**Background**

Small clinics and teaching laboratories spin blood, urine and culture samples in capped 15 ml conical tubes. They need a benchtop low speed centrifuge that untrained staff can use safely. The maker is a small laboratory instrument firm.

**Goals**

- Spin eight tubes (16.9 mm diameter, 120 mm long, 22 mm cap) at 1,600 x g or more at their tips.
- Speed can be set down to 600 rpm, and run time up to 60 minutes. Both are shown.
- One finger releases the lid with under 30 N. Open, it stays beyond 90 degrees by itself.
- The rotor lifts out without tools.
- Opposed tubes may differ by 1.5 g. A forgotten tube must stop the run.
- Samples end at most 15 °C above the room after 30 minutes.

**Constraints**

- At most 300 mm wide, 350 mm deep and 240 mm high when shut, and 7.5 kg.
- 3,000 a year, at a factory cost under US$220.
- 110 V, 60 Hz, through an IEC 60320 C14 inlet.
- IEC 61010-2-020: the lid stays locked until standstill, also in a power cut, and the machine contains a broken rotor. Samples must still be reachable after a power cut.
- The shut lid withstands a 150 N pull at the middle of its front edge. The locked release withstands a 100 N push.
- A spill of 120 ml stays away from the electrics. Surfaces are wiped with 70% ethanol; whatever holds the tubes is steam sterilised at 121 °C. The room is at 5 to 40 °C.
- Twenty runs of ten minutes a day, 250 days a year, for five years.
- Tools must pay for themselves within three years. One fitter builds each unit at a bench with hand tools.

---

## What the samples and users demand

At a tip radius of 102 mm and 4,000 rpm (419 rad/s), the field is 0.102 x 419² / 9.81 = 1,825 x g. A filled tube and its holder weigh about 33 g and centre near 70 mm, so each place pulls with 0.033 x 0.070 x 419² = 405 N. A forgotten 24 g tube leaves 295 N rotating, more than four times the machine's weight.

The duty is 25,000 runs, or 4,200 hours. A 150 N pull at the lid's front edge, 275 mm from the hinge, puts 150 x 275 / 252, or about 160 N, on a latch 252 mm from it.

## Eight tubes within 300 mm

| Layout | At the brief's limits | Result |
|---|---|---|
| Swinging buckets | touching caps need a 29 mm radius; 29 + 120 = 149 mm at the tips, 298 mm across with no casing | too wide |
| Fixed, 25 degrees | caps at a 33 mm radius, which leaves room for the knob; tips at 84 mm: 1,500 x g at 4,000 rpm | too weak |
| Fixed, 45 degrees | tips at 118 mm; the casing grows 32 mm to 302 mm | too wide |
| Fixed, 35 degrees | tips at 102 mm in a 232 mm bowl, casing 270 mm | chosen |

A belt drive with an 80 mm motor beside the bowl needs 232 + 80 = 312 mm before any walls. Behind the bowl it is too deep, as latch and control face take another 64 mm in front: 376 mm. The motor therefore stands under the rotor and drives it directly. Stacked plainly, that is too tall: the nose of the motor is at 120 mm and the holders' tips would have to clear it. I let the rotor hang round the motor like a bell, with the tips at 80 mm. This saves over 40 mm, and the machine is 215 mm high.

Brushes would be a wearing part over 4,200 hours, so the motor is brushless, on 24 V from a bought supply.

## A rotor that comes out and can be sterilised

An aluminium rotor would be cut from a billet 202 mm across and 60 mm high, 5.2 kg of metal. The cost target rules that out. I mould it in PA6-GF30 round an aluminium hub. Nylon takes up water in an autoclave, so the tubes sit in eight loose polypropylene sleeves, and only these are sterilised.

Each sleeve hangs by its collar in a 22 mm hole and leans on a 4 mm skirt. Fully loaded, the skirt carries 8 x 405 / 2π = 516 N over 4 x 75 mm, or 1.7 MPa, plus 2.4 MPa from its own speed. Two tubes alone try to make it oval, so eight 2 mm webs tie it to the neck. I estimate 25 MPa then, still to be tested.

The hub sits on a 20 degree cone that centres it without sticking. A 4 mm cross pin carries the torque, and a star knob clamps it by hand. If the hub stands on the pin, it is too high for the knob's thread to catch.

## Uneven loads

Motor and rotor, about 2.4 kg, float on three soft butyl mounts of 2 N/mm in shear: √(6,000 / 2.4) = 50 rad/s, or 480 rpm. Tilting pulls the lowest sway to about 400 rpm. That lies under the lowest setting of 500 rpm, but not by much, so the mounts' stiffness has to be tested. An accelerometer on the motor plate stops the run when the plate whirls by 0.6 mm.

## Locked without power

A lock that needs current to hold would open in a power cut. Here a spring holds a 6 mm bolt behind the end of a sliding catch, and a solenoid draws it only at standstill. After a power cut, a screwdriver through a slot in the left wall presses the bolt down.

The catch grips a pin in the middle of the lid's front. The button slides it 5 mm aside, and a sprung ejector lifts the lid by 25 mm at the pin. The ejector then keeps the catch over the bolt, so the bolt cannot rise. One switch under the bolt thus reports shut, latched and locked together.

A locked push moves the catch 0.6 mm before it meets the bolt, out of an overlap of 2.6 mm with the pin's head. The bracket's plate backs the bolt directly under the catch.

Disc springs brake the hinges with 0.6 N m in all. At 105 degrees the lid's weight lies behind the hinge.

## Spills and cooling air

The stainless bowl has an 8 mm kerb round the motor, which holds back 240 ml. A rubber cover on the motor overhangs the kerb, and air from the base's vents passes under its hem. The rotor blows that air through slots in the lid's liner and out at the back. The latch socket has a 3 mm rim and a closed cup below it.

## Pieces and processes

Three years give 9,000 sets. That supports moulds for shaped pieces and a press tool for the bowl. Flat metal pieces are laser cut and need no tool.

| Pieces | Material | Process | What it asks |
|---|---|---|---|
| Housing | ABS V0 | injection moulding | 3 mm walls, 1 degree draft, slides for side openings |
| Lid, liner, button | ABS | injection moulding | even walls, cored bosses |
| Rotor | PA6-GF30 | moulded round the hub, drilled, balanced | grooved hub, flat seats for slanted holes |
| Sleeves; ejector, latch cup, collar | PP; acetal | injection moulding | thin walls, draft |
| Window | PC | injection moulding | hidden gate |
| Bowl | stainless 304, 0.8 mm | deep drawing | large radii |
| Bowl's ring | stainless 304, 1 mm | laser, rolling, welding on the bowl | a seam as strong as the strip |
| Base, motor plate, latch bracket | galvanised steel | laser, bending where needed | reliefs, holes clear of bends |
| Catch | stainless 304 | laser, tumbling | smooth edges |
| Pillars, lid pin | free-cutting steel | turning | thread reliefs |
| Hinge pins; hub | stainless 303; aluminium 6061 | turning | hub slot milled |
| Gasket, motor cover; feet | EPDM; natural rubber | compression moulding | parting line off the sealing lip |
| Overlay | PET | hot embossing, routing | low keys |
| Pane, label, slot warning, bowl seal | PC, PET, PET, foam | die cutting | round corners |
| Two latch springs | stainless 301 | coiling | guided ends |
| Two circuit boards | FR4 | etching, soldering | clear screw heads |

Motor, mounts, supply, solenoid, switches, inlet, accelerometer, displays and fasteners are bought.

## One fitter, one bench

1. Fit feet, supply, power board, inlet, switch and the sprung motor to the base.
2. Build the lid with liner, window and pin.
3. Fit the control panel, bowl with its ring, four pillars, latch, button, gasket and slot warning to the housing.
4. Lay the housing on its face before the base and plug in the cables, whose loops allow this. Lower it and drive four screws from below.
5. Add motor cover, rotor, knob and sleeves, then hinge on the lid.

## Check against the brief

| Target | Verdict |
|---|---|
| Eight tubes, 1,600 x g | met: 1,825 x g |
| 600 rpm; 60 minutes | met: 500 rpm; two digits show 99 minutes |
| Release under 30 N | to be tested; estimated peak 22 N |
| Lid stays beyond 90 degrees | met: 105 degrees |
| Rotor out without tools | to be tested: a hand knob, which each start can tighten |
| 1.5 g mismatch; forgotten tube | to be tested |
| Samples within 15 °C of the room | to be tested |
| 300 x 350 x 240 mm | met: 272 x 311 x 215 mm, over button and mains rocker |
| 7.5 kg | to be weighed: 7.1 kg as modelled, 0.6 kg of it the ring round the bowl; that leaves 0.4 kg for the rotor's lid and seals and any steel plate in the machine's lid |
| 3,000 a year, under US$220 | volume suits the processes; not costed. The moulded rotor and laser-cut flat pieces serve the price |
| Tools paid back in three years | not shown: their cost, spread over 9,000 sets, has to be set against the saving on each |
| One fitter, hand tools | to be tried on a first unit; standoffs, earth stud and cross pin must arrive pressed in |
| 110 V, C14 inlet | met: a C14 inlet feeds a supply for 100-240 V AC |
| Locked until standstill, reachable after a power cut | to be tested; after a power cut only a tool opens the lid, as the standard allows, but it also works while the rotor coasts |
| Broken rotor contained | to be tested |
| Safe use by untrained staff | missed: a tube that leaks in a run can put mist into the room |
| 150 N on lid, 100 N on release | to be tested; the pin's thread relief sees about 230 MPa |
| 120 ml spill | into the level bowl with the rotor on: met, 240 ml; over the bare shaft, latch, deck or control face: to be tested |
| Ethanol, 121 °C, 5 to 40 °C | to be tested; only the sleeves are sterilised |
| Five years' duty | to be tested |

Weak spots, all still open:

- **Containment.** Skirt, sleeves and tubes, half a kilogram in all at 29 m/s, carry about 210 J, against a 0.8 mm bowl and a plastic lid. A 3 mm steel ring round the bowl would add 1.8 kg and break the mass limit. The bowl therefore has a 1 mm ring of 0.6 kg, 104 mm high, drawn tight round it and welded shut. A burst test at 4,000 rpm has to show whether it holds, and whether the lid needs a steel plate too.
- **Tilting.** The drive's tilting mode lies inside the speed range, near 1,850 rpm. I estimate that 2 g of mismatch passes 3 N to the frame there. If a run at that speed with 1.5 g of mismatch trips the sensor or shifts the machine, the mounts need more damping.
- **One latch.** A 30 N pull at a front corner lifts that corner by an estimated 3 mm and can open the gasket. The buyer has yet to say whether it may; if not, the lid needs a catch near each corner.
- **Manual release.** It works while the rotor coasts, so the user must look through the window first. A yellow warning beside the slot says so. I must ask the buyer whether that is enough; otherwise the slot needs a block that only a rotor at rest frees.
- **Mist.** Cooling air leaves the chamber, so a tube that leaks in a run can put mist into the room. The rotor needs a sealed lid over the tube caps, marked so that the window shows it turning, and a seal under each sleeve's collar, all proved by a leak test; the samples' warming must then be tested under the lid. Still to be worked out are how the knob clamps this lid, how it fits into the 14 mm between caps and liner, and the shape of the seals.

The model that follows still lacks the rotor's lid with its seals. They must be in place, and both they and the steel ring tested, before you sell the machine.

design.py (build123d, millimetres) builds the pieces and their assembly, and ends with product, the parts list, where each made piece names the folder of its shop programs. Its other words: bodies: what moves as one, the first standing still; joins: how the copies of a body hold; joints: a tree, each at 0 in the pose drawn; after: joints that move first; holds_by: the pair that keeps a setting, or hand, or load; stops: copies that meet at the end of a range; followers: pushed along until they touch; springs: their two ends; order: each copy with the way it comes from, and how far; show: about six seconds of the product at work; comes_out: pulls right out; along: threaded on before the wire is fixed; tube: a soft hose that may be pinched shut; prop: only held or worked on; pushed: stays until it is moved on; bends: pressed aside as the other moves; yearly: how many are made in a year; spec: the ratings, loads, sizes and flows of such a product; aside: pushed off its place meanwhile; harnesses: wires and cables with their ends, holds and runs, cut to length. Part 1 of 2:

FILE: design.py
"""Benchtop fixed-angle centrifuge, 8 x 15 ml, 4000 rpm."""
from functools import cache
from math import cos, radians, sin, tan

from build123d import *


# Housing
WIDTH, DEPTH, WALL, CORNER, EDGE = 270, 310, 3, 8, 3
FLOOR, KNEE, DECK = 15, 41, 187  # heights of the skirt's rim, of the front's crease and of the deck
DRAFT, RIB_DRAFT, FRONT_LEAN = 1, 0.6, 9
SLOPE = tan(radians(DRAFT))
CHEEK = 3.5  # the skirt stands out so far, below the line SWEEP (y, z)
SWEEP = [(-165, 32), (-143, 38), (-110, 52), (-68, 75), (-16, 103), (37, 123), (91, 134), (165, 137)]
REAR_W, REAR_TOP = 160, 62  # opening for the rear panel
AXIS_Y, MOUTH_R = 25, 112
PILOT, INSERT_D = 2.3, 5  # holes for 2.9 tapping screws and M4 inserts

# Control face: u across, v up the slope
PANEL_LEAN, PANEL_W, PANEL_R, BROW_R = 11, 207, 26, 14
PANEL = Plane((0, -152.6, 45.5), (1, 0, 0), (0, -cos(radians(PANEL_LEAN)), sin(radians(PANEL_LEAN))))
OVERLAY_H, FILM, KEY_W, KEY_H, KEY_R, KEY_RISE, KEY_HOLE = 124, 0.254, 17, 13, 2.5, 0.8, 10  # 10 mil film
KEYS = [(u, 41) for u in (-69, -45, -9.5, 14.5, 50.5, 74.5)] + [(74.5, 77.5)]
LAMPS = [(-25.5, 80), (-25.5, 69.5), (69.5, 59.5), (79.5, 59.5)]
DIGIT_V, SPEED_U, TIME_U, READOUT_H = 74.5, -57, 3, 19.5
READOUTS, PAIR_W = [(SPEED_U, 44.5), (TIME_U, 21.5)], 20.2
PAIRS_U = [SPEED_U - PAIR_W / 2 - 0.3, SPEED_U + PAIR_W / 2 + 0.3, TIME_U]  # three like displays of two digits
PANE_W, PANE_H, PANE_V, PANE_T = 170, 33, 71, 0.5
BOARD_T, BOARD_DEPTH, DISPLAY_W, DISPLAY_H, DISPLAY_V = 1.6, 8.8, 180, 72, 61
DISPLAY_SCREWS = [(u, v) for u in (-85, 2.5, 85) for v in (30, 92)]
BOARD_FACE, BOARD_BACK = PANEL.offset(-BOARD_DEPTH), PANEL.offset(-BOARD_DEPTH - BOARD_T)

# Lid and hinge
LID_W, LID_FRONT, LID_BACK, LID_RIM, LID_TOP, FIELD_TOP = 256, -132, 152, 190, 206, 214
FIELD_RUN, STEP_Y = 7, 62
FIELD = [(8.3, 125, 150), (7.1, 123.5, 143.5), (4, 121, 138.5), (1, 118, 134), (0, 115, 130)]  # depth below the top, half width, half length
SPINE_W, SPINE_Y, SPINE_H = 17, 68, 1.2
WINDOW_D, WINDOW_FOOT, LABEL_W, LABEL_H, LABEL_Y = 26, 2.3, 61, 46, -22.5
HINGE_R, HINGE_D, EAR_T, OPEN = 9, 6, 4, 105
HINGE_Y, HINGE_Z, EAR_X = LID_BACK - HINGE_R, DECK - HINGE_R, LID_W / 2 - EAR_T - 0.5
HINGE_SEAT, PIN_D, PIN_GRIP, PIN_HEAD_D, PIN_HEAD_T, PIN_SLOT = 116, 5.9, 12.5, 12.5, 2, (1.5, 1)
WASHER_X, WASHER_T, DISC_H = EAR_X - 1.5, 1.6, 0.55  # two disc springs press each ear on a nylon washer with 135 N, and brake it by 0.3 N m
LINER_Z, LINER_T, PAN_R, PAN_RISE = 191, 2.5, 102, 7
LINER_SCREWS = [(k * x, y) for x, y in ((110, -114), (110, -50), (110, 92), (84, 134)) for k in (-1, 1)]
GUSSET_L, VENT_R, VENTS, OUTLET_X, OUTLET = 24, 84, 12, 42, (56, 7)

# Latch: the catch holds the lid pin, and the solenoid's plunger stands behind the catch as a bolt.
# With the lid open the ejector holds the catch back over the bolt, so the switch under the bolt reports only a shut, latched and locked lid.
BUTTON_Y, LATCH_Z, BUTTON_D, BUTTON_END, COLLAR_D, COLLAR_SEAT = -106, 169, 17, 137, 24, 128.5
LATCH_Y, COLLAR_HOLE, FINGER_L, STROKE, GUIDE_D, BRACKET_SCREWS, CUP_SCREWS = -109, 20.6, 5, 5, 7, (-72, -48), (-20, 20)
GUIDES_X = BRACKET_SCREWS + CUP_SCREWS
BOLT_X, BOLT_D, BOLT_STROKE, BOLT_PLAY, BOLT_FLANGE = -114, 6, 4, 0.6, 161
CATCH_T, CATCH_W, CATCH_X, TONGUE_W, TONGUE_END = 2, 20, (BOLT_X + BOLT_D / 2 + BOLT_PLAY, 117.5), 6, 125
CATCH_LOW, CATCH_ROOF = LATCH_Z - CATCH_T / 2, LATCH_Z + CATCH_T / 2 + 0.3
SPRING_SEAT, SPRING_L, SPRING_D, SPRING_WIRE, SPRING_FREE, SPRING_COILS = 60, 22, 8.5, 0.8, 31, 9
HEAD_D, HEAD_L, NECK_D, NECK_L, TIP_D, RAMP = 9.8, 3.5, 4, 4, 6.4, tan(radians(30))  # lid pin
TIP_Z, CONE_L = CATCH_LOW - HEAD_L, (HEAD_D - TIP_D) / 2 / RAMP
SOCKET_D, SOCKET_MOUTH, SOCKET_TOP = 12, 13.5, LINER_Z - 1  # its rim keeps spills out and stops a slammed lid
EJECTOR_D, EJECTOR_BORE, EJECTOR_FLANGE, EJECTOR_CROWN, EJECTOR_L = 11.6, 8.6, 15.5, 3.5, SOCKET_TOP - CATCH_LOW + 2
CROWN_D, CROWN_RAMP = 8, tan(radians(20))  # wider than the pin's tip, so that the catch passes from the ejector onto the pin's cone
CUP_T, CUP_RIB, OVERTRAVEL = 2, 1.8, 1.5
LIFT_L, LIFT_D, LIFT_WIRE, LIFT_FREE, LIFT_COILS = 30, 7.6, 0.7, 84, 30
LIFT_SEAT = TIP_Z - EJECTOR_CROWN - LIFT_L
SOLENOID_T, SOLENOID_H, SOLENOID_Z, SWITCH_T, SWITCH_X, SWITCH_Z = 16, 30, 135, 10.3, BOLT_X + 21, 101
BRACKET_T, BRACKET_X, LEG_Y = 1.5, (BOLT_X - 10.5, BRACKET_SCREWS[1] + 7), LATCH_Y + SOLENOID_T / 2
SWITCH_Y = LEG_Y - SWITCH_T / 2
LEVER_AT, LEVER_LEAN = (SWITCH_X + 9, SWITCH_Y, SWITCH_Z + 9.5), 9
SWITCH_SCREWS = [(SWITCH_X + k * 11.1, SWITCH_Z + k * 5.15) for k in (-1, 1)]  # miniature switch: holes 22.2 x 10.3
SOLENOID_SCREWS = [(BOLT_X + k * 6, SOLENOID_Z + k * 7) for k in (-1, 1)]
WARNING_W, WARNING_H, WARNING_Y, WARNING_Z = 40, 18, -80, 160  # on the left wall, beside the slot of the manual release
WARNING = Plane(((WARNING_Z - FLOOR) * SLOPE + CHEEK - WIDTH / 2, WARNING_Y, WARNING_Z), (0, -1, 0), (-cos(radians(DRAFT)), 0, sin(radians(DRAFT))))

# Bowl, base and drive
BOWL_R, BOWL_T, BOWL_FLOOR, BOWL_RIM, BOWL_HOLE, FLANGE_R, EAR_HOLE = 116, 0.8, 67, 176, 92, 123.5, 4.5
KERB_R, KERB_H, TAB_REACH, TAB_TURN = 50, 8, 16, 225  # the kerb round the motor holds back 240 ml
SEAL_T, SEAL_GAP = 3, 2  # foam on the bowl's flange, free and squeezed
RING_T, RING_H = 1, 104  # steel ring round the bowl, against a broken rotor
HEX, STUD_L = 8, 8  # pillars
PILLARS = [(x, AXIS_Y + y) for x in (-92, 92) for y in (-92, 92)]
BASE_T, BASE_BACK, BASE_HIGH = 2, 150.5, 66
BASE_TOP = FLOOR + BASE_T
PILLAR_L = BOWL_RIM - BOWL_T - BASE_TOP
FEET, FOOT_WEB = [(x, y) for x in (-110, 110) for y in (-103, 125)], 2.5
PLATE_T, MOTOR_D, MOTOR_H, MOTOR_PCD, NOSE_D, NOSE_H = 3, 80, 70, 64, 30, 5
MOUNT_R, MOUNT_D, MOUNT_H = 52, 15, 25  # the drive sways at 400 rpm, under the lowest set speed of 500; tilting, at 1850, it passes 3 N for 2 g of mismatch
MOUNTS = [(MOUNT_R * cos(radians(a)), AXIS_Y + MOUNT_R * sin(radians(a))) for a in (90, 210, 330)]
PLATE_Z = BASE_TOP + MOUNT_H
MOTOR_Z = PLATE_Z + PLATE_T
SENSOR_AT, SENSOR_HOLES = Rot(0, 0, 30) * Pos(49, 0), [(0, -11), (0, 11)]  # the imbalance sensor stops the run when the motor plate whirls 0.6
SUPPLY_AT, SUPPLY_PITCH, POWER_AT, POWER_W, POWER_H, STANDOFF_H = (-34, -98), 55, (74, -111), 104, 70, 10
POWER_HOLES = [(x * (POWER_W / 2 - 4.5), y * (POWER_H / 2 - 4.5)) for x in (-1, 1) for y in (-1, 1)]
STANDOFFS = [(POWER_AT[0] + x, POWER_AT[1] + y) for x, y in POWER_HOLES]
SUPPLY_SCREWS = [(SUPPLY_AT[0], SUPPLY_AT[1] + y * SUPPLY_PITCH / 2) for y in (-1, 1)]
INLET_X, ROCKER_X, MAINS_Z, EARTH_AT = -58, -18, 42.5, (-108, 70)
BRAKE_AT = (112, 30)
BRAKE_SCREWS = [(BRAKE_AT[0] + k * 9.9, BRAKE_AT[1] + k * 9.15) for k in (-1, 1)]  # 25 W housed resistor, holes 19.8 x 18.3
TIE_MOUNTS = [(-80, 30), (72, -26), (94, -26), (-114, -30)]

# Mains switch, z out of the panel: a spring in the rocker's stem presses a plunger on the contact blade, which tips over its knife edge as the plunger passes
ROCKER_Z, ROCKER_LEAN, TRUNNION_D, STEM_D, STEM_L, PLUNGER_D, PLUNGER_L = 1.5, 10, 2, 4.5, 8, 2.5, 5
BLADE_Z, BLADE_LEAN, BLADE_W, BLADE_T, CONTACT_Y, HORN_GAP, HORN_H = -8.2, 15, 5, 0.5, 5, 5.85, 3.3
CLICK_L, CLICK_D, CLICK_WIRE, CLICK_FREE, CLICK_COILS = 6, 2.4, 0.35, 8.5, 9  # the rocker's spring
PLUNGER_REACH = ((ROCKER_Z - BLADE_Z) * cos(radians(BLADE_LEAN)) - BLADE_T - PLUNGER_D / 2) / cos(radians(ROCKER_LEAN + BLADE_LEAN)) + PLUNGER_D / 2

# Rotor: s runs up a tube from its tip, t outward across it
PLACES, TUBE_LEAN, TIP_R, TUBE_Z = 8, 35, 102, 80  # 1825 x g at 4000 rpm
SLEEVE_BORE, SLEEVE_D, SEAT_HOLE, SEAT_S, ROTOR_WALL = 17.2, 21.8, 22, 97, 4  # bore at its foot: tube 15 hole
WEB_T, WEB_S = 2, 42
TUBE_CONE, SLEEVE_TAPER = 22, 0.66  # half a degree of draft
SHAFT_D, PILOT_D, SHAFT_TOP, CONE_Z, CONE = 17, 12, 30, 11, tan(radians(20))  # a cone that centres the hub and doesn't stick
HUB_D, HUB_Z, HUB_H, HUB_MOUTH, HUB_HOLE, HUB_GROOVE, GROOVE_D = 24, 124, 38, 17.5, 6.6, (19, 23), 21
CROSS_D, CROSS_Z, SLOT_W, SLOT_H = 4, 7.5, 4.2, 10.2  # a hub that stands on the pin is 9.5 high, and the screw can't catch
GATE_D, GATE_T, KNOB_D, KNOB_STUD = 20, 2, 32, 16
KNOB_TURNS = KNOB_STUD - HUB_H + SHAFT_TOP
TUBE_AT = Pos(TIP_R, 0, TUBE_Z - HUB_Z) * Rot(0, -TUBE_LEAN, 0)

UP = (Align.CENTER, Align.CENTER, Align.MIN)
DOWN = (Align.CENTER, Align.CENTER, Align.MAX)
CUT = Mode.SUBTRACT


def turned(*points):
    """A solid of revolution about z through (r, z), or (r, z, corner radius)."""
    with BuildPart() as part:
        with BuildSketch(Plane.XZ) as section:
            Polygon(*[p[:2] for p in points], align=None)
            for r, z, radius in (p for p in points if len(p) == 3):
                fillet(section.vertices().sort_by_distance((r, z))[0], radius)
        revolve(axis=Axis.Z)
    return part.part


def boss(d, low, high, bore, deep):
    """A drafted boss that hangs from a ceiling at high. An insert's hole is straight as far as the insert goes."""
    lean, r = tan(radians(RIB_DRAFT)), bore / 2
    hole = [(r - (deep - 4) * lean, low + deep), (r + 4 * lean, low)] if bore == PILOT else [(r - 0.3, low + deep), (r, low + STUD_L), (r, low)]
    return turned(*hole, (d / 2, low), (d / 2 + (high - low) * lean, high), (0, high), (0, low + deep))


def shell_block(half, inset):
    """The housing's plain form, 2 * half wide at the floor: leaning front, rear edge rounded about the hinge."""
    low, top = FLOOR - inset, DECK - inset
    reach = lambda size, z: size - inset - (z - FLOOR) * SLOPE
    knee = -reach(DEPTH / 2, KNEE)
    with BuildPart() as block:
        with BuildSketch(Plane.YZ) as side:
            Polygon((-reach(DEPTH / 2, low), low), (reach(DEPTH / 2, low), low), (reach(DEPTH / 2, top), top),
                    (knee + (top - KNEE) * tan(radians(FRONT_LEAN)), top), (knee, KNEE), align=None)
            fillet(side.vertices().sort_by_distance((DEPTH / 2, top))[0], HINGE_R - inset)
        extrude(amount=WIDTH, both=True)
        with BuildSketch(Plane.XZ):
            Polygon((-reach(half, low), low), (reach(half, low), low), (reach(half, DECK + 1), DECK + 1), (-reach(half, DECK + 1), DECK + 1), align=None)
        extrude(amount=DEPTH, both=True, mode=Mode.INTERSECT)
        fillet([e for e in block.edges() if e.center().Y < -DEPTH / 3 and abs(e.center().X) > half / 2], CORNER - inset)
        if inset < EDGE:
            fillet([e for e in block.edges().group_by(Axis.Z)[-1] if e.center().Y < DEPTH / 3], EDGE - inset)
    return block.part


def panel_outline(grow, height):
    with BuildSketch() as outline:
        half, flare = PANEL_W / 2 + grow, height * tan(radians(RIB_DRAFT))
        Polygon((-half, -grow), (half, -grow), (half + flare, height), (-half - flare, height), align=None)
        fillet(outline.vertices().group_by(Axis.Y)[0], PANEL_R + grow)
    return outline.sketch


@cache
def housing_form(inset):
    """The housing as a solid, so far inside its skin."""
    with BuildPart() as cheek:
        with BuildSketch(Plane.YZ.offset(WIDTH / 2)):
            with BuildLine():
                line = Spline(*[(y, z - 1.5 * inset) for y, z in SWEEP])
                Polyline(line @ 1, (SWEEP[-1][0], -FLOOR), (SWEEP[0][0], -FLOOR), line @ 0)
            make_face()
        extrude(amount=22, dir=(-1, 0, 1), both=True)
        add(shell_block(WIDTH / 2, inset), mode=Mode.INTERSECT)
    with BuildPart() as recess:
        with BuildSketch(PANEL):
            add(panel_outline(inset, 170))
        extrude(amount=30, both=True)
        foot, top = PANEL.from_local_coords((0, -20, -inset)), DECK + 0.2 - inset
        brow = (foot.Y + (top - foot.Z) * tan(radians(PANEL_LEAN)), top)
        with BuildSketch(Plane.YZ) as face:
            Polygon((foot.Y, foot.Z), (0, foot.Z), (0, top), brow, align=None)
            fillet(face.vertices().sort_by_distance(brow)[0], BROW_R - inset)
        extrude(amount=WIDTH, both=True, mode=CUT)
    with BuildPart() as form:
        add(shell_block(WIDTH / 2 - CHEEK, inset))
        add([cheek.part, cheek.part.mirror(Plane.YZ)])
        add(recess.part, mode=CUT)
        if not inset:
            fillet(form.edges().sort_by_distance(PANEL.offset(1.5).origin)[0], 1)
        with BuildSketch(Plane.XY.offset(HINGE_Z - 13 - inset)):  # pockets for the lid's ears
            with Locations((WIDTH / 2, DEPTH / 2), (-WIDTH / 2, DEPTH / 2)):
                Rectangle(WIDTH - 2 * (EAR_X - 0.2 - inset), DEPTH - 2 * (HINGE_Y - HINGE_R - 2 - inset))
        extrude(amount=30, taper=-DRAFT, mode=CUT)
    return form.part


def panel_windows(grow=0):
    with BuildSketch() as windows:
        for u, width in READOUTS:
            with Locations((u, DIGIT_V)):
                RectangleRounded(width + 2 * grow, READOUT_H + 2 * grow, 1.2 + grow)
        with Locations(LAMPS):
            Circle(2 + grow)
    return windows.sketch


def panel_openings():
    """What is cored into the control face, level from the front."""
    with BuildPart() as cores:
        with BuildSketch(PANEL):
            add(panel_windows(0.4))
            with Locations(KEYS):
                Circle(KEY_HOLE / 2)
            with Locations(DISPLAY_SCREWS), Locations((0, 11)):  # keep the buttresses from sinking
                SlotOverall(16, 2, rotation=90)
        extrude(amount=WALL + 0.5, dir=(0, 1, 0))
        with BuildSketch(PANEL), Locations((0, PANE_V)):
            RectangleRounded(PANE_W + 0.6, PANE_H + 0.6, 2)
        extrude(amount=PANE_T / cos(radians(PANEL_LEAN)), dir=(0, 1, 0))
    return cores.part


def hinge_core():
    seat, r = WASHER_X - HINGE_SEAT, PIN_HEAD_D / 2 + 0.2
    return sideways(HINGE_SEAT, HINGE_Y, HINGE_Z) * turned((0, -10), (INSERT_D / 2, -10), (INSERT_D / 2, 0), (HINGE_D / 2, 0), (HINGE_D / 2 + 0.06, seat), (r, seat), (r + 1, 80), (0, 80))


def release_slot():
    """Manual release: a screwdriver through the left wall presses the bolt's flange down"""
    with BuildPart() as slot:
        with BuildSketch(Plane.YZ.offset(4 - COLLAR_SEAT)), Locations((LATCH_Y, BOLT_FLANGE - 1)):
            RectangleRounded(6, BOLT_STROKE + 4, 1)
        extrude(amount=-80, taper=-DRAFT)
    return slot.part


def housing_moulding():
    ceiling = DECK - WALL + 0.5
    with BuildPart() as buttress:  # a board boss that runs out upward into the leaning wall
        with BuildSketch():
            Circle(3)
            Polygon((-3, 0), (3, 0), (3.5, 40), (-3.5, 40), align=None)
        extrude(amount=BOARD_DEPTH - WALL + 0.5)
        split(bisect_by=Plane((0, 3, 0), z_dir=(0, -sin(radians(PANEL_LEAN - DRAFT)), cos(radians(PANEL_LEAN - DRAFT)))))
    with BuildPart() as housing:
        add(housing_form(0))
        add(housing_form(WALL), mode=CUT)
        with Locations((0, AXIS_Y)):  # the mouth, with a drip lip into the bowl and a rib on the bowl's seal
            add(turned((0, BOWL_RIM - 6), (MOUTH_R + 2.2, BOWL_RIM - 6), (MOUTH_R + 2.5, ceiling), (0, ceiling)))
            add(turned((FLANGE_R - 2.4, BOWL_RIM + SEAL_GAP), (FLANGE_R - 0.8, BOWL_RIM + SEAL_GAP), (FLANGE_R - 0.7, ceiling), (FLANGE_R - 2.5, ceiling)))
            add(turned((0, DECK - 20), (MOUTH_R - 20 * SLOPE, DECK - 20), (MOUTH_R + SLOPE, DECK + 1), (0, DECK + 1)), mode=CUT)
        with Locations(PILLARS):
            add(boss(10, BOWL_RIM, ceiling, INSERT_D, 8.4))
        with Locations([BOARD_FACE * Pos(p) for p in DISPLAY_SCREWS]):
            add(buttress.part)
        add(panel_openings(), mode=CUT)
        # bearing ribs, guides, pin socket and spring seat of the latch
        with BuildSketch(Plane.XY.offset(CATCH_ROOF)), Locations([(x, LATCH_Y + y) for x in GUIDES_X for y in (-5, 5)]):
            Rectangle(1.8, 5)
        extrude(amount=ceiling - CATCH_ROOF, taper=-RIB_DRAFT)
        with Locations([(x, LATCH_Y) for x in GUIDES_X]):
            add(boss(GUIDE_D, CATCH_LOW, ceiling, PILOT, 15))
        with Locations((0, LATCH_Y)):
            r = SOCKET_D / 2
            add(turned((0, CATCH_ROOF), (r + 2.2, CATCH_ROOF), (r + 2.4, DECK - 2), (r + 2.3, SOCKET_TOP, 0.6), (0, SOCKET_TOP)))
            add(turned((0, CATCH_LOW), (r - 0.2, CATCH_LOW), (r - 0.5, SOCKET_TOP - WALL), (0, SOCKET_TOP - WALL)), mode=CUT)
        with BuildSketch(Plane.XY.offset(LATCH_Z - 5)), Locations((SPRING_SEAT - 0.1, LATCH_Y)):
            Rectangle(2, SPRING_D, align=(Align.MAX, Align.CENTER))
            Rectangle(10, 1.8, align=(Align.MAX, Align.CENTER))
        extrude(amount=ceiling - LATCH_Z + 5, taper=-RIB_DRAFT)
        with BuildSketch(Plane.XY.offset(LATCH_Z - 4)), Locations((COLLAR_SEAT - FINGER_L, BUTTON_Y)), GridLocations(0, COLLAR_HOLE + 1.2, 1, 2):  # the collar snaps behind these ribs
            Rectangle(3, 2, align=(Align.MIN, Align.CENTER))
        extrude(amount=ceiling - LATCH_Z + 4, taper=-RIB_DRAFT)
        with Locations(Plane.YZ.offset(COLLAR_SEAT) * Pos(BUTTON_Y, LATCH_Z)):
            Cylinder(COLLAR_HOLE / 2, 2 * FINGER_L + 2, mode=CUT)
            Cylinder(COLLAR_D / 2 + 0.2, 3, align=UP, mode=CUT)
        with BuildSketch(Plane.XY.offset(HINGE_Z - 5)), Locations([(k * (HINGE_SEAT - 1.5), HINGE_Y) for k in (-1, 1)]):  # bosses for the hinge pins
            Rectangle(14, 10)
        add(extrude(amount=20, taper=-RIB_DRAFT, mode=Mode.PRIVATE) & housing_form(WALL / 2))
        add([hinge_core(), hinge_core().mirror(Plane.YZ), release_slot()], mode=CUT)
        with BuildSketch(Plane.XZ.offset(-DEPTH / 2)):
            add(rear_opening())
        extrude(amount=2 * WALL, both=True, mode=CUT)
    return housing.part


def make_housing():
    with BuildPart() as housing:
        add(housing_moulding())
        with Locations([PANEL * Pos(p) for p in DISPLAY_SCREWS]):  # under the overlay
            Hole(PILOT / 2, BOARD_DEPTH + 1)
        with Locations((0, LATCH_Y, SOCKET_TOP)):
            CounterSinkHole(SOCKET_D / 2, SOCKET_MOUTH / 2, SOCKET_TOP - CATCH_LOW, 90)
    return housing.part


def rear_opening():
    with BuildSketch() as opening:
        Trapezoid(REAR_W + 8, REAR_TOP, 87, align=(Align.CENTER, Align.MIN))
        fillet(opening.vertices().group_by(Axis.Y)[-1], 4)
    return opening.sketch


@cache
def lid_form(inset):
    """The lid as a solid, so far inside its skin."""
    low, top, rise = LID_RIM - inset, FIELD_TOP - inset, FIELD_TOP - LID_TOP
    with BuildPart() as apron:  # what is sunk in front of the raised field
        with BuildSketch(Plane.YZ):
            foot = STEP_Y - FIELD_RUN + inset / 2
            Polygon((-DEPTH, top - rise), (foot, top - rise), (foot + 2 * FIELD_RUN, top + rise), (-DEPTH, top + rise), align=None)
        extrude(amount=WIDTH, both=True)
    with BuildPart() as form:
        with BuildSketch(Plane.XY.offset(low)), Locations((0, (LID_FRONT + LID_BACK) / 2)):
            Rectangle(LID_W - 2 * inset, LID_BACK - LID_FRONT - 2 * inset)
        extrude(amount=top - low, taper=DRAFT)
        fillet(form.edges().filter_by_position(Axis.Z, low + 1, top - 1).group_by(Axis.Y)[0], CORNER - 1 - inset)
        fillet(form.edges().filter_by_position(Axis.Z, low + 1, top - 1).group_by(Axis.Y)[-1], EDGE + 0.2 - inset)
        add(apron.part, mode=CUT)
        fillet([e for e in form.edges().filter_by(Axis.X) if abs(e.center().Y - STEP_Y) < 2 * FIELD_RUN], 4)
        if inset < EDGE:
            fillet(form.edges().sort_by_distance((0, LID_FRONT, LID_TOP))[0], EDGE - 0.5 - inset)
        add(raised_field(inset))
        with BuildSketch(Plane.XY.offset(top - 0.5)), Locations((0, SPINE_Y + inset / 3)):
            RectangleRounded(SPINE_W + 1 - inset / 2, LID_BACK - SPINE_Y - 2 - 1.5 * inset, 3, align=(Align.CENTER, Align.MIN))
        extrude(amount=SPINE_H + 0.5, taper=40)
    return form.part


def raised_field(inset):
    """The oval mound on the lid, blended at its foot and at its top."""
    with BuildPart() as field:
        for depth, across, along in FIELD:
            with BuildSketch(Plane.XY.offset(FIELD_TOP - inset - depth)), Locations((0, AXIS_Y)):
                Ellipse(along - inset / 3, across - inset / 2, rotation=90)
        loft()
        split(bisect_by=Plane.XZ.offset(-STEP_Y - FIELD_RUN))
    return field.part


def make_lid():
    with BuildPart() as ear:
        with BuildSketch(Plane.YZ.offset(EAR_X - 1)):
            with Locations((HINGE_Y, HINGE_Z)):
                Circle(HINGE_R - 2)
            Polygon((HINGE_Y - 7, HINGE_Z), (HINGE_Y + 7, HINGE_Z), (HINGE_Y + 7.3, LID_RIM), (HINGE_Y + 7.6, FIELD_TOP - 2), (HINGE_Y - 14, FIELD_TOP - 2), align=None)
        extrude(amount=EAR_T + 1)
        with BuildSketch(Plane.XZ):
            Polygon((EAR_X + 0.3, HINGE_Z - HINGE_R), (EAR_X + EAR_T - 0.25, HINGE_Z - HINGE_R), (EAR_X + EAR_T, LID_RIM + 1), (LID_W / 2 - 2, LID_RIM + 2),
                    (LID_W / 2 - 2, FIELD_TOP), (EAR_X - 0.2, FIELD_TOP), align=None)
        extrude(amount=-DEPTH, mode=Mode.INTERSECT)
    low = LINER_Z + LINER_T
    with BuildPart() as posts:  # their gussets make one stiff box of lid and liner
        with BuildSketch(Plane.XY.offset(low)), Locations(*LINER_SCREWS, (0, LATCH_Y)), PolarLocations(2.8, 4):
            Rectangle(GUSSET_L / 2 - 2.8, 1.4, align=(Align.MIN, Align.CENTER))
        extrude(amount=FIELD_TOP - low, taper=-RIB_DRAFT)
        for x, y in LINER_SCREWS:
            with Locations((x, y)):
                add(boss(6.2, low, FIELD_TOP, PILOT, (FIELD_TOP if y > STEP_Y else LID_TOP) - WALL - low))
        with Locations((0, LATCH_Y)):
            add(boss(10, low, FIELD_TOP, INSERT_D, 16))
        add(lid_form(WALL / 2), mode=Mode.INTERSECT)
    with BuildPart() as lid:
        add(lid_form(0))
        add(lid_form(WALL), mode=CUT)
        add([ear.part, ear.part.mirror(Plane.YZ), posts.part])
        with Locations((0, AXIS_Y, FIELD_TOP)):
            Cylinder(WINDOW_D / 2 + 0.15, 10, mode=CUT)
        with Locations((0, HINGE_Y, HINGE_Z)):
            Cylinder(HINGE_D / 2 + 0.05, WIDTH, rotation=(0, 90, 0), mode=CUT)
    return lid.part


def liner_form(inset):
    """What lies under the liner's face: a pan over the rotor and a funnel up to the window."""
    z, top = LINER_Z + inset, FIELD_TOP - WALL - WINDOW_FOOT
    return turned((0, z - 6), (PAN_R + 6 + inset * 0.4, z - 6), (PAN_R - PAN_RISE + inset * 0.4, z + PAN_RISE, 3 + inset), (14 + inset, z + PAN_RISE, 4 - inset),
                  (12.5 + inset, top), (0, top)).moved(Pos(0, AXIS_Y))


def make_liner():
    with BuildPart() as liner:
        with BuildSketch(Plane.XY.offset(LINER_Z)):
            with Locations((0, (LID_FRONT + LID_BACK) / 2)):
                RectangleRounded(LID_W - 2 * WALL - 1.2, LID_BACK - LID_FRONT - 2 * WALL - 1.2, 4)
            with Locations((LID_W / 2, LID_BACK), (-LID_W / 2, LID_BACK)):
                Rectangle(LID_W - 2 * EAR_X + 1.2, 42, mode=CUT)
            with Locations([(k * OUTLET_X, LID_BACK - WALL) for k in (-1, 1)]):  # the cooling air leaves at the back
                RectangleRounded(OUTLET[0], 2 * OUTLET[1], 2, mode=CUT)
        extrude(amount=LINER_T, taper=DRAFT)
        add(liner_form(LINER_T).split(Plane.XY.offset(LINER_Z + 1)))
        add(liner_form(0), mode=CUT)
        with BuildSketch(Plane.XY.offset(LINER_Z + PAN_RISE)), Locations((0, AXIS_Y)), PolarLocations(VENT_R, VENTS):  # the rotor blows it up into the lid
            SlotOverall(14, 3)
        extrude(amount=LINER_T, mode=CUT)
        with BuildSketch(Plane.XY.offset(LINER_Z)):
            with Locations(LINER_SCREWS):
                Circle(1.9)
            with Locations((0, LATCH_Y)):
                Circle(2.4)
        extrude(amount=LINER_T, mode=CUT)
    return liner.part


def make_window():
    r = WINDOW_D / 2
    return turned((0, WALL - 2), (r - 2.2, WALL - 2, 0.5), (r - 2, -WINDOW_FOOT), (r + 3, -WINDOW_FOOT), (r + 2.95, -0.3), (r, -0.3), (r - 0.05, WALL, 0.4), (0, WALL))


def make_label():
    with BuildPart() as label:
        with BuildSketch():
            RectangleRounded(LABEL_W, LABEL_H, 1)
        extrude(amount=FILM)
    return label.part


def make_slot_warning():  # printed: the rotor may still turn, look through the window first
    with BuildPart() as warning:
        with BuildSketch():
            RectangleRounded(WARNING_W, WARNING_H, 1)
        extrude(amount=FILM)
    return warning.part


def overlay_blank():
    with BuildSketch() as blank:
        add(panel_outline(-0.4, OVERLAY_H))
        fillet(blank.vertices().group_by(Axis.Y)[-1], 1.5)
        add(panel_windows(), mode=CUT)
    return blank.sketch


def key_pads(inset):
    """The embossed keys, so far inside the film's face."""
    with BuildPart() as pads:
        with BuildSketch(Plane.XY.offset(FILM - inset)), Locations(KEYS):
            RectangleRounded(KEY_W - 1.5 * inset, KEY_H - 1.5 * inset, KEY_R - inset)
        extrude(amount=KEY_RISE, taper=15)
    return pads.part


def make_overlay():
    with BuildPart() as overlay:
        extrude(overlay_blank(), FILM)
        add(key_pads(0))
        add(key_pads(FILM), mode=CUT)
    return overlay.part


def make_pane():
    with BuildPart() as pane:
        with BuildSketch():
            with Locations((0, PANE_V)):
                RectangleRounded(PANE_W, PANE_H, 2)
            with Locations(KEYS[-1]):
                Circle(KEY_HOLE / 2, mode=CUT)
        extrude(amount=PANE_T)
    return pane.part


def make_hinge_pin():  # a slotted shoulder screw
    with BuildPart() as pin:
        add(turned((0, -PIN_HEAD_T), (PIN_HEAD_D / 2, -PIN_HEAD_T), (PIN_HEAD_D / 2, 0), (PIN_D / 2, 0), *stud_end(PIN_GRIP, PIN_D / 2)))
        with Locations((0, 0, -PIN_HEAD_T)):
            Box(PIN_HEAD_D + 1, *PIN_SLOT, align=UP, mode=CUT)
    return pin.part


def make_lid_pin():  # its blunt, slotted tip at z = 0
    r = HEAD_D / 2
    with BuildPart() as pin:
        add(turned((0, 0), (TIP_D / 2, 0), (r, CONE_L), (r, HEAD_L), (NECK_D / 2, HEAD_L), (NECK_D / 2, HEAD_L + NECK_L), (r, HEAD_L + NECK_L), *stud_end(LINER_Z - TIP_Z, r)))
        Box(HEAD_D + 1, *PIN_SLOT, align=UP, mode=CUT)
    return pin.part


def make_ejector():  # lifts the freed lid and plugs the socket; top at z = 0
    r, bore, flange = EJECTOR_D / 2, EJECTOR_BORE / 2, EJECTOR_FLANGE / 2
    with BuildPart() as ejector:
        add(turned((0, 0), (CROWN_D / 2, 0), (r - 0.2, (CROWN_D / 2 - r + 0.2) / CROWN_RAMP), (r - 0.05, 2 - EJECTOR_L), (flange - 0.05, 2 - EJECTOR_L), (flange, -EJECTOR_L),
                   (bore, -EJECTOR_L), (bore - 0.2, -EJECTOR_CROWN), (bore - 1.4, -EJECTOR_CROWN), (bore - 1.7, -EJECTOR_CROWN / 2), (0, -EJECTOR_CROWN / 2)))
        with BuildSketch(Plane.XY.offset(-EJECTOR_L)), PolarLocations(r, 4):  # notches for the cup's ribs
            Rectangle(flange, CUP_RIB + 0.8, align=(Align.MIN, Align.CENTER))
        extrude(amount=2, mode=CUT)
    return ejector.part


def make_latch_cup():  # the catch slides on it, and its closed well keeps drips from the electrics
    r, well, ledge, t = EJECTOR_FLANGE / 2 + 0.2, EJECTOR_BORE / 2, TIP_Z - EJECTOR_L - OVERTRAVEL, CUP_T
    with BuildPart() as cup:
        with BuildSketch(Plane.XY.offset(CATCH_LOW)):
            RectangleRounded(2 * CUP_SCREWS[1] + 12, CATCH_W + 2, 4)
            with Locations([(x, 0) for x in CUP_SCREWS]):
                Circle(1.7, mode=CUT)
        extrude(amount=-t)
        add(turned((0, LIFT_SEAT - t), (well + t - 0.2, LIFT_SEAT - t, 1), (well + t, ledge - t), (r + t, ledge - t, 1), (r + t + 0.3, CATCH_LOW), (0, CATCH_LOW)))
        add(turned((0, LIFT_SEAT), (well - 0.2, LIFT_SEAT), (well, ledge, 0.5), (r, ledge), (r + 0.3, CATCH_LOW), (0, CATCH_LOW)), mode=CUT)
        with BuildSketch(Plane.XY.offset(ledge)), PolarLocations(EJECTOR_D / 2 + 0.12, 4):  # ribs hold the ejector upright against the catch's push
            Rectangle(3, CUP_RIB, align=(Align.MIN, Align.CENTER))
        extrude(amount=CATCH_LOW - ledge - 0.5, taper=RIB_DRAFT)
        with BuildSketch(Plane.XY.offset(LIFT_SEAT)), PolarLocations(0, 2, angular_range=180):  # guide for the spring
            Rectangle(LIFT_D - 2 * LIFT_WIRE - 0.3, 1.8)
        extrude(amount=LIFT_L - OVERTRAVEL - 0.5, taper=RIB_DRAFT)
    return cup.part


def make_ejector_spring():
    return ring(LIFT_D, LIFT_D - 2 * LIFT_WIRE, LIFT_L)


def stud_end(z, shoulder=HEX):
    """Shoulder, thread relief and M4 stud, as rows for turned()."""
    return (shoulder, z), (1.5, z), (1.5, z + 1.5), (2, z + 1.5), (2, z + STUD_L - 0.5), (1.5, z + STUD_L), (0, z + STUD_L)


def make_pillar():  # ties deck and bowl to the base
    with BuildPart() as pillar:
        with BuildSketch():
            RegularPolygon(HEX / 2, 6, major_radius=False)
        extrude(amount=PILLAR_L + STUD_L)
        add(turned((0, 15), (1.65, 14), (1.65, 11), (2, 11), (2, 0), (HEX, 0), *stud_end(PILLAR_L)), mode=Mode.INTERSECT)
    return pillar.part


def make_catch():
    onward, back = (Align.MIN, Align.CENTER), (Align.MAX, Align.CENTER)
    with BuildPart() as catch:
        with BuildSketch():
            with Locations((CATCH_X[0], 0)):
                RectangleRounded(CATCH_X[1] - CATCH_X[0], CATCH_W, 2, align=onward)
            with Locations((TONGUE_END, BUTTON_Y - LATCH_Y)):
                RectangleRounded(10, TONGUE_W, 0.3, align=back)
            with Locations([(x + STROKE / 2, 0) for x in GUIDES_X]):
                SlotCenterToCenter(STROKE - 0.3, GUIDE_D + 0.4, mode=CUT)
            with Locations((-NECK_D / 2 - 0.3, 0)):  # window for lid pin and ejector
                RectangleRounded((NECK_D + EJECTOR_D) / 2 + STROKE + 1, EJECTOR_D + 1, 1.5, align=onward, mode=CUT)
            with Locations((SPRING_SEAT + SPRING_L, 0)):  # window and prong for the spring
                Rectangle(2 * SPRING_L - STROKE, SPRING_D + 1.5, align=back, mode=CUT)
                Rectangle(SPRING_L - STROKE - 1.5, TONGUE_W, align=back)
        extrude(amount=CATCH_T)
    return catch.part


def make_latch_bracket():
    (left, right), t, bend, low = BRACKET_X, BRACKET_T, CATCH_LOW - 2 * BRACKET_T, SWITCH_Z - 11
    with BuildPart() as bracket:
        with BuildSketch(Plane.XY.offset(CATCH_LOW)):
            with Locations((left, LEG_Y - t)):
                Rectangle(right - left, LEG_Y - t - LATCH_Y + CATCH_W / 2, align=(Align.MIN, Align.MAX))
            with Locations([(x, LATCH_Y) for x in BRACKET_SCREWS]):
                Circle(1.7, mode=CUT)
            with Locations((BOLT_X, LATCH_Y)):  # backs the bolt against a push on the button
                SlotOverall(BOLT_D + 1, BOLT_D + 0.4, rotation=90, mode=CUT)
        extrude(amount=-t)
        revolve(bracket.faces().sort_by(Axis.Y)[-1], Axis((0, LEG_Y - t, bend), (-1, 0, 0)), 90)
        with BuildSketch(Plane.XZ.offset(-LEG_Y)):
            Polygon((left, low), (SWITCH_X + 18, low), (right, bend - 12), (right, bend), (left, bend), align=None)
            with Locations(SOLENOID_SCREWS + SWITCH_SCREWS):
                Circle(1.7, mode=CUT)
        extrude(amount=-t)
    return bracket.part


def make_catch_spring():
    return ring(SPRING_D, SPRING_D - 2 * SPRING_WIRE, SPRING_L)


def make_button():  # face at z = 0
    r, length = BUTTON_D / 2, 19
    with BuildPart() as button:
        add(turned((0, 0), (r - 0.18, 0, 1), (r, -length), (r - 1.4, -length), (r - 1.7, -2), (0, -2)))
        with BuildSketch(Plane.XY.offset(-length)), PolarLocations(r, 2, 90):  # ribs that keep it behind the collar
            Rectangle(2.6, 2)
        extrude(amount=length - BUTTON_END + COLLAR_SEAT - 0.4, taper=DRAFT)
        with BuildSketch(Plane.XY.offset(-length)):  # socket for the catch's tongue
            RectangleRounded(TONGUE_W + 3, CATCH_T + 2.6, 1)
        extrude(amount=length - 1, taper=-RIB_DRAFT)
        with BuildSketch(Plane.XY.offset(-length)):
            Rectangle(TONGUE_W + 0.7, CATCH_T + 0.6)
        extrude(amount=length - BUTTON_END + TONGUE_END, taper=RIB_DRAFT, mode=CUT)
        with BuildSketch(Plane.XY.offset(-length)):
            Rectangle(2.8, CATCH_T + 0.55)
        extrude(amount=length - 2, taper=RIB_DRAFT, mode=CUT)
    return button.part


def make_collar():
    bore, r, ledge = BUTTON_D / 2 + 0.2, COLLAR_HOLE / 2 - 0.05, -FINGER_L - 0.15
    with BuildPart() as collar:
        with BuildSketch():  # two thin snap fingers
            Rectangle(COLLAR_D + 2, 5.5)
        extrude(amount=ledge - 2, taper=3)
        add(turned((r - 0.8, ledge - 2), (r - 0.1, ledge - 2), (r + 0.55, ledge - 0.5), (r + 0.55, ledge), (r, ledge), (r, 0), (r - 1, 0)), mode=Mode.INTERSECT)
        add(turned((bore, 0), (COLLAR_D / 2, 0), (COLLAR_D / 2 - 0.1, 2, 1), (bore, 2)))
    return collar.part


def make_gasket():  # its lip is bent down by the liner
    r, lip = MOUTH_R, LINER_Z - DECK + 0.8
    return turned((r - 1.7, -4), (r - 0.1, -4), (r - 0.03, 0), (r + 5, 0), (r + 5, 1.2), (r - 0.4, 1.2, 0.3), (r + 3.5, lip - 0.45), (r + 3.1, lip, 0.2), (r - 1.7, 1.4))


def bowl_form(inset, reach):
    """What lies above the bowl's inner face, moved outward by inset."""
    rim, floor, kerb = BOWL_RIM - inset, BOWL_FLOOR - inset, KERB_R - inset * tan(radians(45 / 2))
    return turned((0, floor + KERB_H), (kerb, floor + KERB_H, 5 - inset), (kerb + KERB_H, floor, 4 + inset), (BOWL_R + inset, floor, 10 + inset), (BOWL_R + inset, rim, 4 - inset),
                  (reach, rim), (reach, BOWL_RIM + 20), (0, BOWL_RIM + 20))


def make_bowl():
    ears = [(x, y - AXIS_Y) for x, y in PILLARS]
    with BuildPart() as bowl:
        with BuildSketch(Plane.XY.offset(BOWL_FLOOR - 2)) as trim:
            Circle(FLANGE_R)
            with Locations(ears):
                Circle(9)
            fillet([v for v in trim.vertices() if abs(Vector(v).length - FLANGE_R) < 0.01 and abs(v.Y) > 1], 8)
            with Locations(Location(ears[0], TAB_TURN)):  # earth tab, 4.8 x 0.8
                Rectangle(4.8, TAB_REACH, align=(Align.CENTER, Align.MAX))
            with Locations(ears):
                Circle(EAR_HOLE / 2, mode=CUT)
            Circle(BOWL_HOLE / 2, mode=CUT)
        extrude(amount=BOWL_RIM - BOWL_FLOOR + 4)
        add(bowl_form(BOWL_T, 150), mode=Mode.INTERSECT)
        add(bowl_form(0, 160), mode=CUT)
    return bowl.part


def make_bowl_ring():  # a strip drawn tight round the bowl and welded shut
    r = BOWL_R + BOWL_T - 0.02  # grips the bowl
    return ring(2 * (r + RING_T), 2 * r, RING_H)


def make_bowl_seal():  # closed-cell EPDM
    return ring(2 * FLANGE_R, 2 * FLANGE_R - 8, SEAL_T)


def make_motor_cover():  # an umbrella bedded in sealant on the motor; cooling air passes between its hem and the bowl's kerb
    neck, shoulder, hem, top, low = NOSE_D / 2 + 0.1, MOTOR_D / 2 + 5, KERB_R + 10, MOTOR_Z + MOTOR_H, BOWL_FLOOR + KERB_H / 2
    return turned((neck, top), (shoulder, top, 4), (hem, low), (hem + 2.1, low), (shoulder + 1.5, top + 2, 6), (neck + 2.5, top + 2, 1), (neck + 2.4, top + NOSE_H), (neck, top + NOSE_H))


def make_base():
    t, front, bend = BASE_T, WALL + 0.6 - DEPTH / 2, BASE_BACK - 2 * BASE_T
    with BuildPart() as base:
        with BuildSketch(Plane.XY.offset(FLOOR)):
            RectangleRounded(WIDTH - 2 * WALL - 1.2, -2 * front, CORNER - WALL)
            with Locations((0, bend)):
                Rectangle(REAR_W + 24, 10, align=(Align.CENTER, Align.MIN), mode=CUT)
            with Locations((REAR_W / 2 + 11.5, bend + 3), (-REAR_W / 2 - 11.5, bend + 3)):  # bend reliefs
                SlotOverall(12, 3, rotation=90, mode=CUT)
            for d, places in ((4, [EARTH_AT]), (5, PILLARS), (4.5, MOUNTS + FEET), (4.2, STANDOFFS), (3.4, SUPPLY_SCREWS + BRAKE_SCREWS)):
                with Locations(places):
                    Circle(d / 2, mode=CUT)
            with Locations([(POWER_AT[0] - 14, y) for y in (POWER_AT[1], 75)]), GridLocations(9, 0, 6, 1):  # vents
                SlotOverall(40, 3, rotation=90, mode=CUT)
        extrude(amount=t)
        with BuildSketch(Plane.XZ.offset(-bend)), Locations((0, FLOOR + t / 2)):
            Rectangle(REAR_W + 20, t)
        revolve(axis=Axis((0, bend, FLOOR + 2 * t), (1, 0, 0)), revolution_arc=90)
        with BuildSketch(Plane.XZ.offset(-BASE_BACK)) as panel:
            with Locations((0, FLOOR + 2 * t)):
                Rectangle(REAR_W + 20, BASE_HIGH - FLOOR - 2 * t, align=(Align.CENTER, Align.MIN))
            fillet(panel.vertices().group_by(Axis.Y)[-1], 3)
            with Locations((INLET_X, MAINS_Z)):  # IEC 60320 C14 inlet with fuse drawer
                Rectangle(27.2, 31.2, mode=CUT)
            with Locations((ROCKER_X, MAINS_Z)):
                Rectangle(13, 19.2, mode=CUT)
            with Locations((38, MAINS_Z)), GridLocations(9, 0, 8, 1):
                SlotOverall(28, 3, rotation=90, mode=CUT)
        extrude(amount=t)
    return base.part


def make_foot():  # top at z = 0
    return turned((2.1, 0), (14, 0), (12, -FLOOR, 1.5), (6, -FLOOR, 0.5), (5.5, -FOOT_WEB), (2.1, -FOOT_WEB))


def make_motor_plate():
    with BuildPart() as plate:
        with BuildSketch() as blank:
            RegularPolygon(MOUNT_R + 24, 3, rotation=90)
            fillet(blank.vertices(), 12)
            with Locations(SENSOR_AT * Pos(-5, 0)):
                RectangleRounded(24, 32, 3)
            with Locations(SENSOR_AT), Locations(SENSOR_HOLES):
                Circle(1.7, mode=CUT)
            with PolarLocations(MOUNT_R, 3, 90):
                Circle(2.25, mode=CUT)
            with PolarLocations(MOTOR_PCD / 2, 4, 45):
                Circle(2.25, mode=CUT)
            Circle(15, mode=CUT)
        extrude(amount=PLATE_T)
    return plate.part


def beside_tube(s, t):
    point = (TUBE_AT * Pos(t, 0, s)).position
    return point.X, point.Z


def rotor_section():
    """Upper and lower outline of the rotor: a neck to lift it by, floor, dish square to the tubes, and the skirt that they lean on."""
    skirt, dish, hem, w, r = SEAT_HOLE / 2 + 0.2, SEAT_S + 0.3, TUBE_CONE + 1, ROTOR_WALL, HUB_D / 2
    inner, foot = beside_tube(dish, -16), SLOT_H + 2
    under = beside_tube(dish - w, -16 - w * tan(radians(TUBE_LEAN / 2)))
    rim, low = beside_tube(hem, skirt - SLEEVE_TAPER + w), beside_tube(hem - 1, skirt - SLEEVE_TAPER)
    upper = [(0, HUB_H + GATE_T), (r + 3, HUB_H + GATE_T, 1), (r + 3.15, inner[1], 1.5), (*inner, 3), (*beside_tube(dish, skirt + w), 2), rim, (rim[0] + 0.05, low[1])]
    lower = [low, beside_tube(dish - w, skirt), (*under, 7), (r + 3.2, under[1], 1.5), (r + 3, foot), (r, foot)]
    return upper, lower


def rotor_web():
    """Ties the skirt to the neck between two sleeves, and keeps it round under a part load."""
    neck, end, floor = HUB_D / 2 + 2, beside_tube(WEB_S, SEAT_HOLE / 2 + 1), beside_tube(SEAT_S - 2, -17)
    with BuildPart() as web:
        with BuildSketch(Plane.XY.offset(end[1] - 1)):
            Rectangle(TIP_R, WEB_T, align=(Align.MIN, Align.CENTER))
        extrude(amount=2 * HUB_H, taper=-RIB_DRAFT)
        add(turned((neck, SLOT_H + 3), end, beside_tube(SEAT_S - 2, SEAT_HOLE / 2 + 1), floor, (neck, floor[1])), mode=Mode.INTERSECT)
    return web.part


def rotor_moulding():
    upper, lower = rotor_section()
    (low, high), collar = HUB_GROOVE, SLEEVE_D / 2 + 1.9
    with BuildPart() as rotor:
        add(turned(*upper, *lower, (HUB_D / 2, low), (GROOVE_D / 2, low), (GROOVE_D / 2, high), (HUB_D / 2, high), (HUB_D / 2, HUB_H), (0, HUB_H)))
        with PolarLocations(0, PLACES):
            add(rotor_web())
        with PolarLocations(0, PLACES, 180 / PLACES), Locations(TUBE_AT):  # flat seats for the sleeves' collars
            add(turned((0, SEAT_S), (collar, SEAT_S), (collar + 3, SEAT_S + 3), (0, SEAT_S + 3)), mode=CUT)
    return rotor.part


def make_rotor():
    with BuildPart() as rotor:
        add(rotor_moulding())
        with PolarLocations(0, PLACES, 180 / PLACES), Locations(TUBE_AT * Pos(0, 0, SEAT_S)):
            Hole(SEAT_HOLE / 2, ROTOR_WALL + 1)
        with Locations((0, 0, HUB_H + GATE_T)):  # the screw bears on the hub
            Hole(GATE_D / 2, GATE_T)
    return rotor.part


def on_cone(d):
    """Radius and height at which the rotor's seat is d across."""
    return d / 2, CONE_Z + (SHAFT_D - d) / 2 / CONE


def make_hub():  # knurled and grooved where the rotor is moulded on
    r, (low, high), end = HUB_D / 2, HUB_GROOVE, SHAFT_TOP + 2
    with BuildPart() as hub:
        add(turned((HUB_MOUTH / 2, 0.5), (HUB_MOUTH / 2 + 0.5, 0), (r - 0.5, 0), (r, 0.5), (r, low), (GROOVE_D / 2, low), (GROOVE_D / 2, high), (r, high), (r, HUB_H),
                   (HUB_HOLE / 2, HUB_H), (HUB_HOLE / 2, end), (PILOT_D / 2, end), on_cone(PILOT_D), on_cone(HUB_MOUTH)))
        Box(HUB_D + 2, SLOT_W, SLOT_H, align=UP, mode=CUT)
    return hub.part


def make_sleeve():  # the tube's tip at z = 0
    r, mouth, seat = SLEEVE_D / 2, SLEEVE_BORE / 2 + SLEEVE_TAPER, SEAT_S
    return turned((0, -2), (3.6, -2, 1), (r - SLEEVE_TAPER, TUBE_CONE), (r, seat), (r + 1.8, seat), (r + 1.8, seat + 2.5), (mouth + 0.6, seat + 2.5), (mouth, seat),
                  (SLEEVE_BORE / 2, TUBE_CONE), (2.3, 0), (0, 0))


def board(width, height, middle, holes):
    with BuildPart() as pcb:
        with BuildSketch():
            with Locations((0, middle)):
                Rectangle(width, height)
            with Locations(holes):
                Circle(1.6, mode=CUT)
        extrude(amount=BOARD_T)
    return pcb.part


def make_display_board():
    return board(DISPLAY_W, DISPLAY_H, DISPLAY_V, DISPLAY_SCREWS)


def make_power_board():
    return board(POWER_W, POWER_H, 0, POWER_HOLES)

# Bought parts
def ring(d, bore, height):
    return turned((bore / 2, 0), (d / 2, 0), (d / 2, height), (bore / 2, height))


def pan_screw(d, length, head, high, point=0.12):
    with BuildPart() as screw:
        add(turned((0, -length), (d * (0.5 - min(point, 0.4)), -length), (d / 2, point * d - length), (d / 2, 0), (head / 2, 0), (head / 2, high, 0.55 * high), (0, high)))
        with Locations((0, 0, high)), PolarLocations(0, 2, angular_range=180):
            Box(0.5 * head, 0.12 * head, high, mode=CUT)
    return screw.part


def nylon_nut(d, flats, height):
    with BuildPart() as nut:
        with BuildSketch():
            RegularPolygon(flats / 2, 6, major_radius=False)
        extrude(amount=0.8 * d)
        Cylinder(flats / 2 - 0.3, height, align=UP)
        Hole(d / 2)
    return nut.part


def blocks(*rows):
    """Boxes (x, y, z of the middle, then length, width, height), each with an optional mode."""
    with BuildPart() as unit:
        for row in rows:
            with Locations(row[:3]):
                Box(*row[3:6], mode=row[6] if len(row) > 6 else Mode.ADD)
    return unit.part


def make_motor():
    with BuildPart() as motor:
        add(turned((0, 0), (MOTOR_D / 2, 0), (MOTOR_D / 2, MOTOR_H, 4), (NOSE_D / 2, MOTOR_H), (NOSE_D / 2, MOTOR_H + NOSE_H),
                   (SHAFT_D / 2 + 0.05, MOTOR_H + NOSE_H), (SHAFT_D / 2 + 0.05, 10), (0, 10)))
        with PolarLocations(MOTOR_PCD / 2, 4, 45):
            Cylinder(2, 10, align=UP, mode=CUT)
    return motor.part


def make_motor_shaft():  # the hub's lower face at z = 0
    pilot, top, low = PILOT_D - 0.03, SHAFT_TOP, MOTOR_Z + 10 - HUB_Z
    with BuildPart() as shaft:
        add(turned((0, low), (SHAFT_D / 2, low), on_cone(SHAFT_D), on_cone(pilot), (pilot / 2, top - 0.6), (pilot / 2 - 0.6, top), (3, top), (3, top - 12), (0, top - 12)))
        with Locations((0, 0, CROSS_Z)):
            Cylinder(CROSS_D / 2, SHAFT_D + 2, rotation=(0, 90, 0), mode=CUT)
    return shaft.part


def make_rotor_screw():  # star knob DIN 6336; the rotor runs anticlockwise from above, which tightens it
    with BuildPart() as knob:
        add(turned((0, -KNOB_STUD), (2.4, -KNOB_STUD), (3, 0.6 - KNOB_STUD), (3, 0), (7, 0), (7, 9), (KNOB_D / 2, 11), (KNOB_D / 2, 20, 2), (0, 20)))
        with PolarLocations(KNOB_D / 2 + 2.5, 7):
            Cylinder(5.5, 20, align=UP, mode=CUT)
    return knob.part


def make_imbalance_sensor():
    with BuildPart() as sensor:
        add(blocks((0, 0, 1, 12, 29, 2), (0, 0, 4, 12, 14, 8)))
        with Locations(SENSOR_HOLES):
            Hole(1.6)
    return sensor.part


def make_supply():
    with BuildPart() as supply:
        add(blocks((0, 0, 15, 97, 99, 30), (0, 43, 23, 93, 15, 18, CUT), *[(x * 9.5 - 38, 42, 16, 1.2, 13, 6) for x in range(6)]))
        with GridLocations(0, SUPPLY_PITCH, 1, 2):  # screws may enter 3 deep
            Cylinder(1.5, 4, align=UP, mode=CUT)
    return supply.part


def make_brake_resistor():
    with BuildPart() as resistor:
        add(blocks((*BRAKE_AT, 7, 14, 27, 14), (*BRAKE_AT, 7, 1, 50, 3), *[(*p, 1, 8, 8.7, 2) for p in BRAKE_SCREWS]))
        with Locations(BRAKE_SCREWS):
            Hole(1.6)
    return resistor.part


def make_inlet():  # z out of the panel
    return blocks((0, 0, -9, 27, 31, 18), (0, 0, 1.5, 30.5, 34.5, 3), (0, 0, -3.5, 28.2, 8, 2.8), (0, 5, -5, 24, 16.5, 18, CUT), (0, -10.5, 3.3, 24, 8, 0.6),
                  *[(x, y, -7, 2, 4, 15) for x, y in ((-7, 3), (7, 3), (0, 7))], *[(x, y, -22, 4.8, 0.8, 8) for x, y in INLET_TABS])


def make_mains_switch():  # the lower tab leads to the fixed contact, the upper one to the knife edge
    with BuildPart() as switch:
        add(blocks((0, 0, -5.5, 12.8, 19, 11), (0, 0, 1, 15, 21, 2), (0, 0, -3.5, 6, 20.2, 2.8), *[(0, y, -15, 4.8, 0.8, 8) for y in (-4, 4)],
                   (0, 0, 0.2, 10.4, 16.6, 4, CUT), (0, 0, -5, BLADE_W + 0.2, 12.6, 10, CUT)))
        with BuildSketch(Plane.YZ), Locations((0, BLADE_Z)):
            Triangle(a=1.6, b=2.4, c=2.4, align=(Align.CENTER, Align.MAX))
            with Locations([Rot(0, 0, -k * BLADE_LEAN) * Pos(k * CONTACT_Y, 0) for k in (-1, 1)]):  # fixed contact and dead rest
                Rectangle(1.6, 1.2, align=(Align.CENTER, Align.MAX))
        extrude(amount=BLADE_W, both=True)
        with Locations((0, 0, BLADE_Z)), GridLocations(BLADE_W, 0, 2, 1):  # lugs keep the blade on its edge
            Box(1.2, 0.8, 1.6)
        with Locations((0, 0, ROCKER_Z)):
            Cylinder(TRUNNION_D / 2 + 0.03, 12.6, rotation=(0, 90, 0), mode=CUT)
    return switch.part
